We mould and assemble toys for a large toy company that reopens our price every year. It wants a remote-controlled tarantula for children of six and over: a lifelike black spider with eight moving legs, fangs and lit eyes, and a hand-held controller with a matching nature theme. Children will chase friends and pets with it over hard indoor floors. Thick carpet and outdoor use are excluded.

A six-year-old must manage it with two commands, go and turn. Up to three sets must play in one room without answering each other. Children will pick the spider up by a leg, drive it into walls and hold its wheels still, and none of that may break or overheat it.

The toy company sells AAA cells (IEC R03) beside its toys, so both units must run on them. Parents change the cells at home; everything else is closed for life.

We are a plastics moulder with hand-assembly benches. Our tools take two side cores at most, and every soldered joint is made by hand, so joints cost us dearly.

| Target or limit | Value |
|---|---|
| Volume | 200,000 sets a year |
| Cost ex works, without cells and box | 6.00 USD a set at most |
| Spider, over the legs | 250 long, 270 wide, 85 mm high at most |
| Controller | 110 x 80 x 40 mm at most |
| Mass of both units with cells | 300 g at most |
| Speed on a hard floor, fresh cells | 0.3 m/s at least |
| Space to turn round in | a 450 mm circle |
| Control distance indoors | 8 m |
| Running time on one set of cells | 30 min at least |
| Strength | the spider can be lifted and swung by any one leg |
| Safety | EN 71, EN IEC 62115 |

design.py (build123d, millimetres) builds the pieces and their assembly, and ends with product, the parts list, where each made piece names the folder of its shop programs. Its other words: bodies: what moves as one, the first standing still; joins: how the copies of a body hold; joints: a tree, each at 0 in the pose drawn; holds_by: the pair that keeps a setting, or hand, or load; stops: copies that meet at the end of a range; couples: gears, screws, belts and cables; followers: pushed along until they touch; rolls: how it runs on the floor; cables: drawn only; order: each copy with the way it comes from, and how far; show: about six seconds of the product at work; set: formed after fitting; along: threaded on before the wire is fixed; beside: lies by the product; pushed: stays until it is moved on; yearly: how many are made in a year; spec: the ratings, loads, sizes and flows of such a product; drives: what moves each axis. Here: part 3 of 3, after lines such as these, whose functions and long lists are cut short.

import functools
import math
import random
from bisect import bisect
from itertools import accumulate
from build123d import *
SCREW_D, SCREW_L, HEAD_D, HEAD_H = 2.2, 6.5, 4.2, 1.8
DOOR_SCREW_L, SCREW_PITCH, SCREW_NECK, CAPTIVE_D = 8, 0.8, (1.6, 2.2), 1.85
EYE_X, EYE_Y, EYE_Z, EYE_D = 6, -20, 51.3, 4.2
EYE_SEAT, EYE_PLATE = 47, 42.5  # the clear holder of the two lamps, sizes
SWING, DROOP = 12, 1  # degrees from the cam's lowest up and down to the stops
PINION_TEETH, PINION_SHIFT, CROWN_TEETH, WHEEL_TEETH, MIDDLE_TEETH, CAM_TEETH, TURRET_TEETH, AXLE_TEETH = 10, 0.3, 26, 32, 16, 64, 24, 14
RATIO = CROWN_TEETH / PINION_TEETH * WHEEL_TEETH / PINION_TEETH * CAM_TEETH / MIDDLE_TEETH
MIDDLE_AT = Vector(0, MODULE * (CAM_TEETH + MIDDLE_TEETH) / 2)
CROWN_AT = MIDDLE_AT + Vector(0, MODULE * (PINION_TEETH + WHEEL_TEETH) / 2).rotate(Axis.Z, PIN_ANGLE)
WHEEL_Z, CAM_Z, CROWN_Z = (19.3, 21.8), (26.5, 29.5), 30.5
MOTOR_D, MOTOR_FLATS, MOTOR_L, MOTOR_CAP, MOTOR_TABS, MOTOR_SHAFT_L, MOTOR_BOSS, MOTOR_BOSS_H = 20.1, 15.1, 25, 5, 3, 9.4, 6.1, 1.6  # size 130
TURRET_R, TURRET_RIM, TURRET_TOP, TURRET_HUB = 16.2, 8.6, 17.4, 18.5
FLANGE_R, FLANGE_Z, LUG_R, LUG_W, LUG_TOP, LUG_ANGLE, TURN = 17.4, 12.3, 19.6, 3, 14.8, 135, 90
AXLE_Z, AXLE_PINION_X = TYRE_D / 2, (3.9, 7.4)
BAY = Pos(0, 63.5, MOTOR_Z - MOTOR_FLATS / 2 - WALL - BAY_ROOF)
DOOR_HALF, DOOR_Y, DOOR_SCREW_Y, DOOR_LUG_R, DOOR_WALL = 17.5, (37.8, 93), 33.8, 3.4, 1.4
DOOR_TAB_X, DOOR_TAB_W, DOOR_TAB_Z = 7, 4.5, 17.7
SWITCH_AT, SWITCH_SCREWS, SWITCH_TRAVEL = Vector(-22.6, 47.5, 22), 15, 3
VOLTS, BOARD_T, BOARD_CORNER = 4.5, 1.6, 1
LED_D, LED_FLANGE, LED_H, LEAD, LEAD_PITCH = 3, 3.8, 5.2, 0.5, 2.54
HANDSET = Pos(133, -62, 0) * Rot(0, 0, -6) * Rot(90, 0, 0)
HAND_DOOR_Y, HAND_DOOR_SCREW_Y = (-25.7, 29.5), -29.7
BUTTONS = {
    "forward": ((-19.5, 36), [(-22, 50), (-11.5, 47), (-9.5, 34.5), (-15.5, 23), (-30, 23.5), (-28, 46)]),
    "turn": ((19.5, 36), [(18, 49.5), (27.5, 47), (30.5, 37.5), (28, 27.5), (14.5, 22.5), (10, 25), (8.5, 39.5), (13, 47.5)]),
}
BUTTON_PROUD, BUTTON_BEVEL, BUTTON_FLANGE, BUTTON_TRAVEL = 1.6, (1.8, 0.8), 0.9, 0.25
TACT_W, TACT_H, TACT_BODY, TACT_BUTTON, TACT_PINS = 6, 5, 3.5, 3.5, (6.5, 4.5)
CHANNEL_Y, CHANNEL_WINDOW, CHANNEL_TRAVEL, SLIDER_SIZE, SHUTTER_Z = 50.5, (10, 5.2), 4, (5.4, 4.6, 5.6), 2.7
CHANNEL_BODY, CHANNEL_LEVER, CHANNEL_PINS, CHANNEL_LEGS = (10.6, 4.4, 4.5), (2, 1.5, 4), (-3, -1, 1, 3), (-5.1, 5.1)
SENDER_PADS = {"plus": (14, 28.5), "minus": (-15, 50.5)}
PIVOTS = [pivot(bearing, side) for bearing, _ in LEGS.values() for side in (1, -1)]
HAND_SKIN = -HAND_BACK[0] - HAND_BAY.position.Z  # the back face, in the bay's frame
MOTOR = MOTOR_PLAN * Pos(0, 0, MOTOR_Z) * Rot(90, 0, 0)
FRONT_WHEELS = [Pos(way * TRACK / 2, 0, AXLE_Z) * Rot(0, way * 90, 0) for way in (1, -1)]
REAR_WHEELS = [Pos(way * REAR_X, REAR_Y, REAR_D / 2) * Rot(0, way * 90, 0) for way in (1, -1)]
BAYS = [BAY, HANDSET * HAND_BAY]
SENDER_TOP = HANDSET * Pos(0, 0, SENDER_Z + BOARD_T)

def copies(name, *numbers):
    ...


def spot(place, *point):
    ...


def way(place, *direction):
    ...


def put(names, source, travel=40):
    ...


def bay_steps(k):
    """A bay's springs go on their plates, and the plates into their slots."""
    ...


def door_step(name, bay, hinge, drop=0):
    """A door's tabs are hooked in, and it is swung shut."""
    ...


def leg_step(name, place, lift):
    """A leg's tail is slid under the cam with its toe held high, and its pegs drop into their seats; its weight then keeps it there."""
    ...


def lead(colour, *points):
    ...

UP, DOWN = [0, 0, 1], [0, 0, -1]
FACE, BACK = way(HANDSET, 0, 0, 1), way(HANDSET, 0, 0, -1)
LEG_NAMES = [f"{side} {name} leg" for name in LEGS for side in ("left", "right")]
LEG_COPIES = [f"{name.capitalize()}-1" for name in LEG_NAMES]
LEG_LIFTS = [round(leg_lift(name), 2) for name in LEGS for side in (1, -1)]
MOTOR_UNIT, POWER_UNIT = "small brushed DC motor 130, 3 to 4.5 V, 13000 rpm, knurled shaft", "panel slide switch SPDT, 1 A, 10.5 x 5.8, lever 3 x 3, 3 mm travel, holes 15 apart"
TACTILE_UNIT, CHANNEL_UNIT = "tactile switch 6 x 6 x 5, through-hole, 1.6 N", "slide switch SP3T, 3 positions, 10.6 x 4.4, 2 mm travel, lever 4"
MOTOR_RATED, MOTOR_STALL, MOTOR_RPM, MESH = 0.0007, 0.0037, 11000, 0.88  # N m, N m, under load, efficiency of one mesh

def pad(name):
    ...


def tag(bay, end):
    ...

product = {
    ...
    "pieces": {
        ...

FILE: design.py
        "Motor shaft": {"bought": MOTOR_UNIT, "material": "steel", "finish": "steel", "grams": 0.27},
        "Motor capacitor": {"bought": "ceramic disc capacitor 100 nF 50 V", "material": "ceramic", "finish": "#c8682a plastic", "grams": 0.1},
        "Power switch": {"bought": POWER_UNIT, "material": "steel", "finish": "zinc steel", "grams": 0.9},
        "Power lever": {"bought": POWER_UNIT, "material": "pom", "finish": "black plastic", "grams": 0.05},
        "Tactile switch": {"bought": TACTILE_UNIT, "material": "pa6", "finish": "black plastic", "grams": 0.25},
        "Tactile plunger": {"bought": TACTILE_UNIT, "material": "pom", "finish": "grey plastic", "grams": 0.03},
        "Channel switch": {"bought": CHANNEL_UNIT, "material": "zinc steel", "finish": "zinc steel", "grams": 0.46},
        "Channel lever": {"bought": CHANNEL_UNIT, "material": "pom", "finish": "black plastic", "grams": 0.04},
        "Infrared sensor": {"bought": "infrared receiver module 38 kHz, 2.5 to 5.5 V", "material": "epoxy", "finish": "black plastic", "grams": 0.3},
        "Eye lamp": {"bought": "red LED, 3 mm, 2 V 20 mA, leads cut to 3", "material": "epoxy", "finish": "red plastic", "grams": 0.1},
        "Red lamp": {"bought": "red LED, 3 mm, 2 V 20 mA", "material": "epoxy", "finish": "#8c1420 plastic", "grams": 0.15},
        "Green lamp": {"bought": "green LED, 3 mm, 2.1 V 20 mA", "material": "epoxy", "finish": "#1e7a40 plastic", "grams": 0.15},
        "Emitter": {"bought": "infrared LED, 3 mm, 940 nm, 1.35 V 100 mA", "material": "epoxy", "finish": "clear", "grams": 0.15},
        "Cell": {"bought": "CELL AAA", "material": "steel", "grams": 11.5},
        "Screw": {"bought": "TAPPING 2.2x6.5"},
        "Door screw": {"bought": "captive tapping screw 2.2 x 8, pan head, blunt, necked under the head", "material": "steel", "finish": "zinc steel", "grams": 0.35,
                       "threads": [{"male": True, "d": SCREW_D, "pitch": -SCREW_PITCH, "from": [0, 0, -SCREW_NECK[1]], "to": [0, 0, -DOOR_SCREW_L]}]},
    },
    "bodies": {
        "body": ["Lower shell-1"],
        "turret": ["Turret-1", "Axle cap-1"],
        "axle": ["Axle-1", "Axle pinion-1", "Drive wheel-1", "Tyre-1"],
        "idle wheel": ["Idle wheel-1", "Tyre-2"],
        "main shaft": ["Main shaft-1", "Cam gear-1", "Turret crown-1"],
        "middle gear": ["Middle gear-1"],
        "crown gear": ["Crown gear-1"],
        "rotor": ["Motor shaft-1", "Motor pinion-1"],
        "left rear wheel": ["Rear wheel-1"],
        "right rear wheel": ["Rear wheel-2"],
        **{name: [copy] for name, copy in zip(LEG_NAMES, LEG_COPIES)},
        "power": ["Power lever-1", "Switch cap-1"],
        "forward button": ["Tactile plunger-1", "Forward button-1"],
        "turn button": ["Tactile plunger-2", "Turn button-1"],
        "channel": ["Channel lever-1", "Channel slider-1"],
    },
    "joins": [
        *([name, "Axle-1", "press"] for name in ("Axle pinion-1", "Drive wheel-1")),
        *([name, "Main shaft-1", "press"] for name in ("Cam gear-1", "Turret crown-1")),
        ["Tyre-1", "Drive wheel-1", "press"], ["Tyre-2", "Idle wheel-1", "press"],  # stretched on
        *(join for k in (1, 2) for join in ([f"Gear pin-{k}", "Lower shell-1", "press"], [f"Wheel pin-{k}", "Battery door-1", "press"])),
        ["Motor pinion-1", "Motor shaft-1", "press"], ["Switch cap-1", "Power lever-1", "press"], ["Channel slider-1", "Channel lever-1", "press"],
        ["Axle cap-1", "Turret-1", "glue"], ["Eye lens-1", "Upper shell-1", "glue"], *([f"Eye lamp-{k}", "Eye lens-1", "glue"] for k in (1, 2)),  # cement
        ["Motor capacitor-1", "Motor-1", "solder"], ["Infrared sensor-1", "Receiver board-1", "solder"],
        *([name, "Handset board-1", "solder"] for name in ("Tactile switch-1", "Tactile switch-2", "Channel switch-1", "Red lamp-1", "Green lamp-1", "Emitter-1", "Emitter-2")),
        *([f"{plate} contact-{k}", "Lower shell-1" if k < 3 else "Handset back-1", "stake"] for plate in ("End", "Bridge") for k in (1, 2, 3, 4)),  # their tags are bent over
        *([f"Cell spring-{3 * k + n}", plate, "solder"] for k in (0, 1) for n, plate in ((1, f"Bridge contact-{2 * k + 2}"), (2, f"Bridge contact-{2 * k + 1}"), (3, f"End contact-{2 * k + 2}"))),
    ],
    "joints": [
        {"name": "turret", "type": "hinge", "on": "body", "moves": "turret", "at": [0, 0, TURRET_TOP], "axis": UP, "range": [0, TURN], "holds_by": "load"},  # the driven wheel's pull holds it on a stop
        {"name": "axle", "type": "hinge", "on": "turret", "moves": "axle", "at": [0, 0, AXLE_Z], "axis": [1, 0, 0]},
        {"name": "idle wheel", "type": "hinge", "on": "turret", "moves": "idle wheel", "at": spot(FRONT_WHEELS[1], 0, 0, 0), "axis": [1, 0, 0]},
        {"name": "main shaft", "type": "hinge", "on": "body", "moves": "main shaft", "at": [0, 0, CAM_Z[1]], "axis": UP},
        {"name": "middle gear", "type": "hinge", "on": "body", "moves": "middle gear", "at": [MIDDLE_AT.X, MIDDLE_AT.Y, CAM_Z[0]], "axis": UP},
        {"name": "crown gear", "type": "hinge", "on": "body", "moves": "crown gear", "at": [CROWN_AT.X, CROWN_AT.Y, CAM_Z[0]], "axis": UP},
        {"name": "rotor", "type": "hinge", "on": "body", "moves": "rotor", "at": spot(MOTOR, 0, 0, 0), "axis": way(MOTOR, 0, 0, 1)},
        *({"name": name, "type": "hinge", "on": "body", "moves": name, "at": spot(place, 0, 0, 0), "axis": [1, 0, 0]} for name, place in zip(("left rear wheel", "right rear wheel"), REAR_WHEELS)),
        *({"name": name, "type": "hinge", "on": "body", "moves": name, "at": spot(place, 0, 0, 0), "axis": way(place, 0, -1, 0), "range": [-DROOP - lift, SWING - lift]} for name, place, lift in zip(LEG_NAMES, PIVOTS, LEG_LIFTS)),
        {"name": "power", "type": "slide", "on": "body", "moves": "power", "at": list(SWITCH_AT), "axis": [0, 1, 0], "range": [0, SWITCH_TRAVEL]},
        *({"name": f"{name} button", "type": "slide", "on": "body", "moves": f"{name} button", "at": spot(SENDER_TOP, *at, TACT_H), "axis": BACK, "range": [0, BUTTON_TRAVEL]} for name, (at, _) in BUTTONS.items()),
        {"name": "channel", "type": "slide", "on": "body", "moves": "channel", "at": spot(SENDER_TOP, 0, CHANNEL_Y, CHANNEL_BODY[2]), "axis": way(HANDSET, 1, 0, 0), "range": [0, CHANNEL_TRAVEL]},
    ],
    "stops": [
        *({"joint": "turret", "at": at, "between": ["Turret-1", "Lower shell-1"]} for at in (0, TURN)),
        *({"joint": name, "at": at - lift, "between": [copy, shell]} for name, copy, lift in zip(LEG_NAMES, LEG_COPIES, LEG_LIFTS) for at, shell in ((SWING, "Upper shell-1"), (-DROOP, "Lower shell-1"))),
    ],
    "couples": [
        {"follows": "middle gear", "drive": "main shaft", "ratio": -CAM_TEETH / MIDDLE_TEETH, "between": ["Middle gear-1", "Cam gear-1"]},
        {"follows": "crown gear", "drive": "middle gear", "ratio": -WHEEL_TEETH / PINION_TEETH, "between": ["Crown gear-1", "Middle gear-1"]},
        {"follows": "rotor", "drive": "crown gear", "ratio": -CROWN_TEETH / PINION_TEETH, "between": ["Motor pinion-1", "Crown gear-1"]},
    ],
    "followers": [
        # The last mesh, 24 to 14, is a differential whose carrier is the turret: the crown's teeth move the axle on by what shaft and turret differ.
        {"joint": "axle", "between": ["Axle pinion-1", "Turret crown-1"], "pushed": True},
        *({"joint": name, "between": [copy, "Cam gear-1"], "toward": -1} for name, copy in zip(LEG_NAMES, LEG_COPIES)),
    ],
    # One motor does all: the driven wheel runs the turret round to a stop, then pulls the spider, and the cam lifts the legs in turn.
    "drives": [
        {"joint": "main shaft", "by": ["Motor-1", "Motor shaft-1"], "rated": round(MOTOR_RATED * RATIO * MESH**3, 4), "peak": round(MOTOR_STALL * RATIO * MESH**3, 4), "speed": round(6 * MOTOR_RPM / RATIO)},
    ],
    "rolls": {"along": [0, -1, 0], "wheels": [["axle", "Tyre-1"], ["idle wheel", "Tyre-2"], ["left rear wheel", "Rear wheel-1"], ["right rear wheel", "Rear wheel-2"]], "driven_by": "axle"},
    "beside": ["Handset back-1"],

    # Spider, 4.5 V from three AAA cells, 0.5 A running and 1.9 A stalled: plus tag > power switch > 0.75 A resettable fuse on the receiver board; minus tag > board.
    #   Motor: transistor bridge on the board, by a red and a black lead. Eyes: 17 mA through a resistor, by a red and a white lead. Infrared sensor: soldered in the board.
    #   The red lead goes to the motor's marked terminal. The controller reads the motor's current at a 0.1 ohm shunt, and stops it after 1 s over 0.7 A.
    #   All leads are soldered; those of the eyes are long enough to lay the upper shell beside the lower one.
    #   The power switch cuts all; the forward button stops the motor. There is no brake or encoder.
    # Handset, 4.5 V from three AAA cells, 0.09 A in pulses: both tags > board, which carries its 0.2 A resettable fuse, switches, lamps and emitters.
    "cables": [
        lead("red", (tag(BAY, -1), [-1, 0.3, 0.7]), ([-17.5, 41, 33], [-0.6, 1, 0.4]), (list(SWITCH_AT + Vector(0, 0, 7.8)), DOWN)),
        lead("red", (list(SWITCH_AT + Vector(0, 3, 7.8)), UP), ([-21, 63, 39], [0.3, 1, 0.2]), ([-10, 73, 43.5], [1, 0.6, 0]), (pad("plus"), DOWN)),
        lead("black", (tag(BAY, 1), [0.3, -1, 0.3]), ([19.5, 82, 36], [0.2, 0, 1]), ([17.5, 83, 42.5], [-1, 0, 0]), (pad("minus"), DOWN)),
        lead("red", (spot(MOTOR, -0.33 * MOTOR_D, 0, -MOTOR_L - MOTOR_TABS), [-0.5, 0.3, 1]), ([2.5, 72, 43], [-0.3, 1, 0]), (pad("motor a"), DOWN)),
        lead("black", (spot(MOTOR, 0.33 * MOTOR_D, 0, -MOTOR_L - MOTOR_TABS), [0.3, 0.6, 1]), ([13, 72.5, 44.5], [-1, 0.3, 0]), (pad("motor b"), DOWN)),
        *(lead(colour, (pad(name), UP), ([x + 8, 88, 58], [1, -0.4, 0.4]), ([x + 24, 74, 62], [0, -1, 0]), ([x + 6, 66, 62], [-1, -0.1, 0]), ([x - 12, 58, 57], [0, -1, -0.4]), ([x - 4, 46, 51], [0.5, -1, -0.4]), ([x, 32, 46.5], [0, -1, 0]), ([x, 0, 45], [0, -1, -0.3]), ([x, -13, 40.5], [0, -1, -0.1]), ([x, EYE_Y, EYE_PLATE - 3.5], [0, -1, 0]))
          for colour, name, x in (("red", "eye plus", -EYE_X - LEAD_PITCH / 2), ("white", "eye minus", -EYE_X + LEAD_PITCH / 2))),
        *(lead(colour, ([x - EYE_X, EYE_Y, EYE_PLATE - 3.5], [0.4, bow, 0]), ([x, EYE_Y + 3.5 * bow, EYE_PLATE - 3.5], [1, 0, 0]), ([x + EYE_X, EYE_Y, EYE_PLATE - 3.5], [0.4, -bow, 0]))
          for colour, x, bow in (("red", -LEAD_PITCH / 2, -1), ("white", LEAD_PITCH / 2, 1))),
        *(lead(colour, (tag(BAYS[1], end), way(HANDSET, -end, 0, 0)), (spot(SENDER_TOP, -end * 29, SENDER_PADS[name][1], 0), FACE), (spot(SENDER_TOP, -end * 23, SENDER_PADS[name][1], 4), way(HANDSET, end, 0, 0)), (spot(SENDER_TOP, *SENDER_PADS[name]), BACK))
          for colour, name, end in (("red", "plus", -1), ("black", "minus", 1))),
    ],
    "order": [
        {"put": ["Lower shell-1"]},
        *bay_steps(0),
        put(copies("Gear pin", 1, 2), UP),
        {"group": "power switch", "steps": [{"put": ["Power switch-1", "Power lever-1"]}, put(["Switch cap-1"], DOWN, 10)]},
        put(["@power switch"], UP),
        put(copies("Screw", 18, 19), UP),
        {"group": "crown shaft", "steps": [{"put": ["Main shaft-1"]}, put(["Turret crown-1"], DOWN, 10)]},
        {"group": "turret", "steps": [{"put": ["@crown shaft"]}, put(["Turret-1"], UP)]},
        put(["@turret"], UP, 50),
        put(["Middle gear-1"], UP),
        put(["Cam gear-1"], UP),  # pressed down to the collar, while an anvil in the open turret bears the shaft's end
        put(["Crown gear-1"], UP),
        {"group": "motor", "steps": [{"put": ["Motor-1", "Motor shaft-1"]}, put(["Motor pinion-1"], way(MOTOR, 0, 0, 1), 12), put(["Motor capacitor-1"], UP, 12)]},
        put(["@motor"], UP),
        put(["Gearbox cover-1"], UP),
        put(copies("Screw", 8, 9, 10, 11), UP),
        {"group": "axle", "steps": [{"put": ["Axle-1"]}, *(put([name], [1, 0, 0], 30) for name in ("Idle wheel-1", "Axle pinion-1", "Drive wheel-1")), put(["Tyre-1"], [1, 0, 0], 15), put(["Tyre-2"], [-1, 0, 0], 15)]},
        put(["@axle"], DOWN, 20),
        put(["Axle cap-1"], DOWN, 20),
        {"group": "receiver", "steps": [{"put": ["Receiver board-1"]}, put(["Infrared sensor-1"], UP, 10)]},
        put(["@receiver"], UP),
        put(["Screw-12"], UP),
        *(leg_step(*leg) for leg in zip(LEG_COPIES, PIVOTS, LEG_LIFTS)),
        put(["Left palp-1", "Right palp-1"], UP, 50),
        {"group": "eyes", "steps": [{"put": ["Eye lens-1"]}, put(copies("Eye lamp", 1, 2), DOWN, 10)]},
        {"group": "upper shell", "steps": [{"put": ["Upper shell-1"]}, put(["@eyes"], DOWN)]},
        put(["@upper shell"], UP, 60),
        put(copies("Screw", *range(1, 8)), DOWN),
        put(copies("Cell", 1, 2, 3), DOWN),
        {"group": "door", "steps": [{"put": ["Battery door-1"]}, *(put([f"{name}-{k}"], [side, 0, 0], 15) for k, side in ((1, 1), (2, -1)) for name in ("Rear wheel", "Wheel pin"))]},
        door_step("@door", Location(), (0, DOOR_Y[1], DOOR_TAB_Z - 2), 0.55),
        put(["Door screw-1"], DOWN),
        {"group": "sender", "steps": [
            {"put": ["Handset board-1"]},
            *(put(names, FACE, 20) for names in (["Tactile switch-1", "Tactile plunger-1"], ["Tactile switch-2", "Tactile plunger-2"], ["Channel switch-1", "Channel lever-1"], ["Channel slider-1"], ["Red lamp-1", "Green lamp-1"])),
            put(copies("Emitter", 1, 2), BACK, 10)]},
        {"group": "handset", "steps": [
            {"put": ["Handset back-1"]}, *bay_steps(1), put(["@sender"], FACE, 25), put(["Screw-17"], FACE, 25), put(["Forward button-1", "Turn button-1"], FACE, 20), put(["Handset front-1"], FACE, 25),
            put(copies("Screw", 13, 14, 15, 16), BACK, 25), put(copies("Cell", 4, 5, 6), BACK, 20), door_step("Handset door-1", BAYS[1], (0, HAND_DOOR_Y[1], HAND_SKIN + 0.5)), put(["Door screw-2"], BACK, 20)]},
        put(["@handset"], UP, 90),
    ],
    "show": [
        {"move": {"power": SWITCH_TRAVEL, "channel": CHANNEL_TRAVEL / 2}, "light": True, "seconds": 0.5},
        {"move": {"forward button": BUTTON_TRAVEL}, "seconds": 0.2},
        {"move": {"main shaft": -1080, "forward button": 0}, "seconds": 2.7, "steady": True},
        {"move": {"turn button": BUTTON_TRAVEL, "main shaft": TURN - 1080, "turret": TURN}, "seconds": 0.6},
        {"move": {"main shaft": TURN - 900}, "seconds": 0.6, "steady": True},
        {"move": {"turn button": 0, "main shaft": -900, "turret": 0}, "seconds": 0.6},
        {"move": {"main shaft": -1440}, "seconds": 1.3, "steady": True},
    ],
    "spec": {"grams": 265, "volts": VOLTS},
}
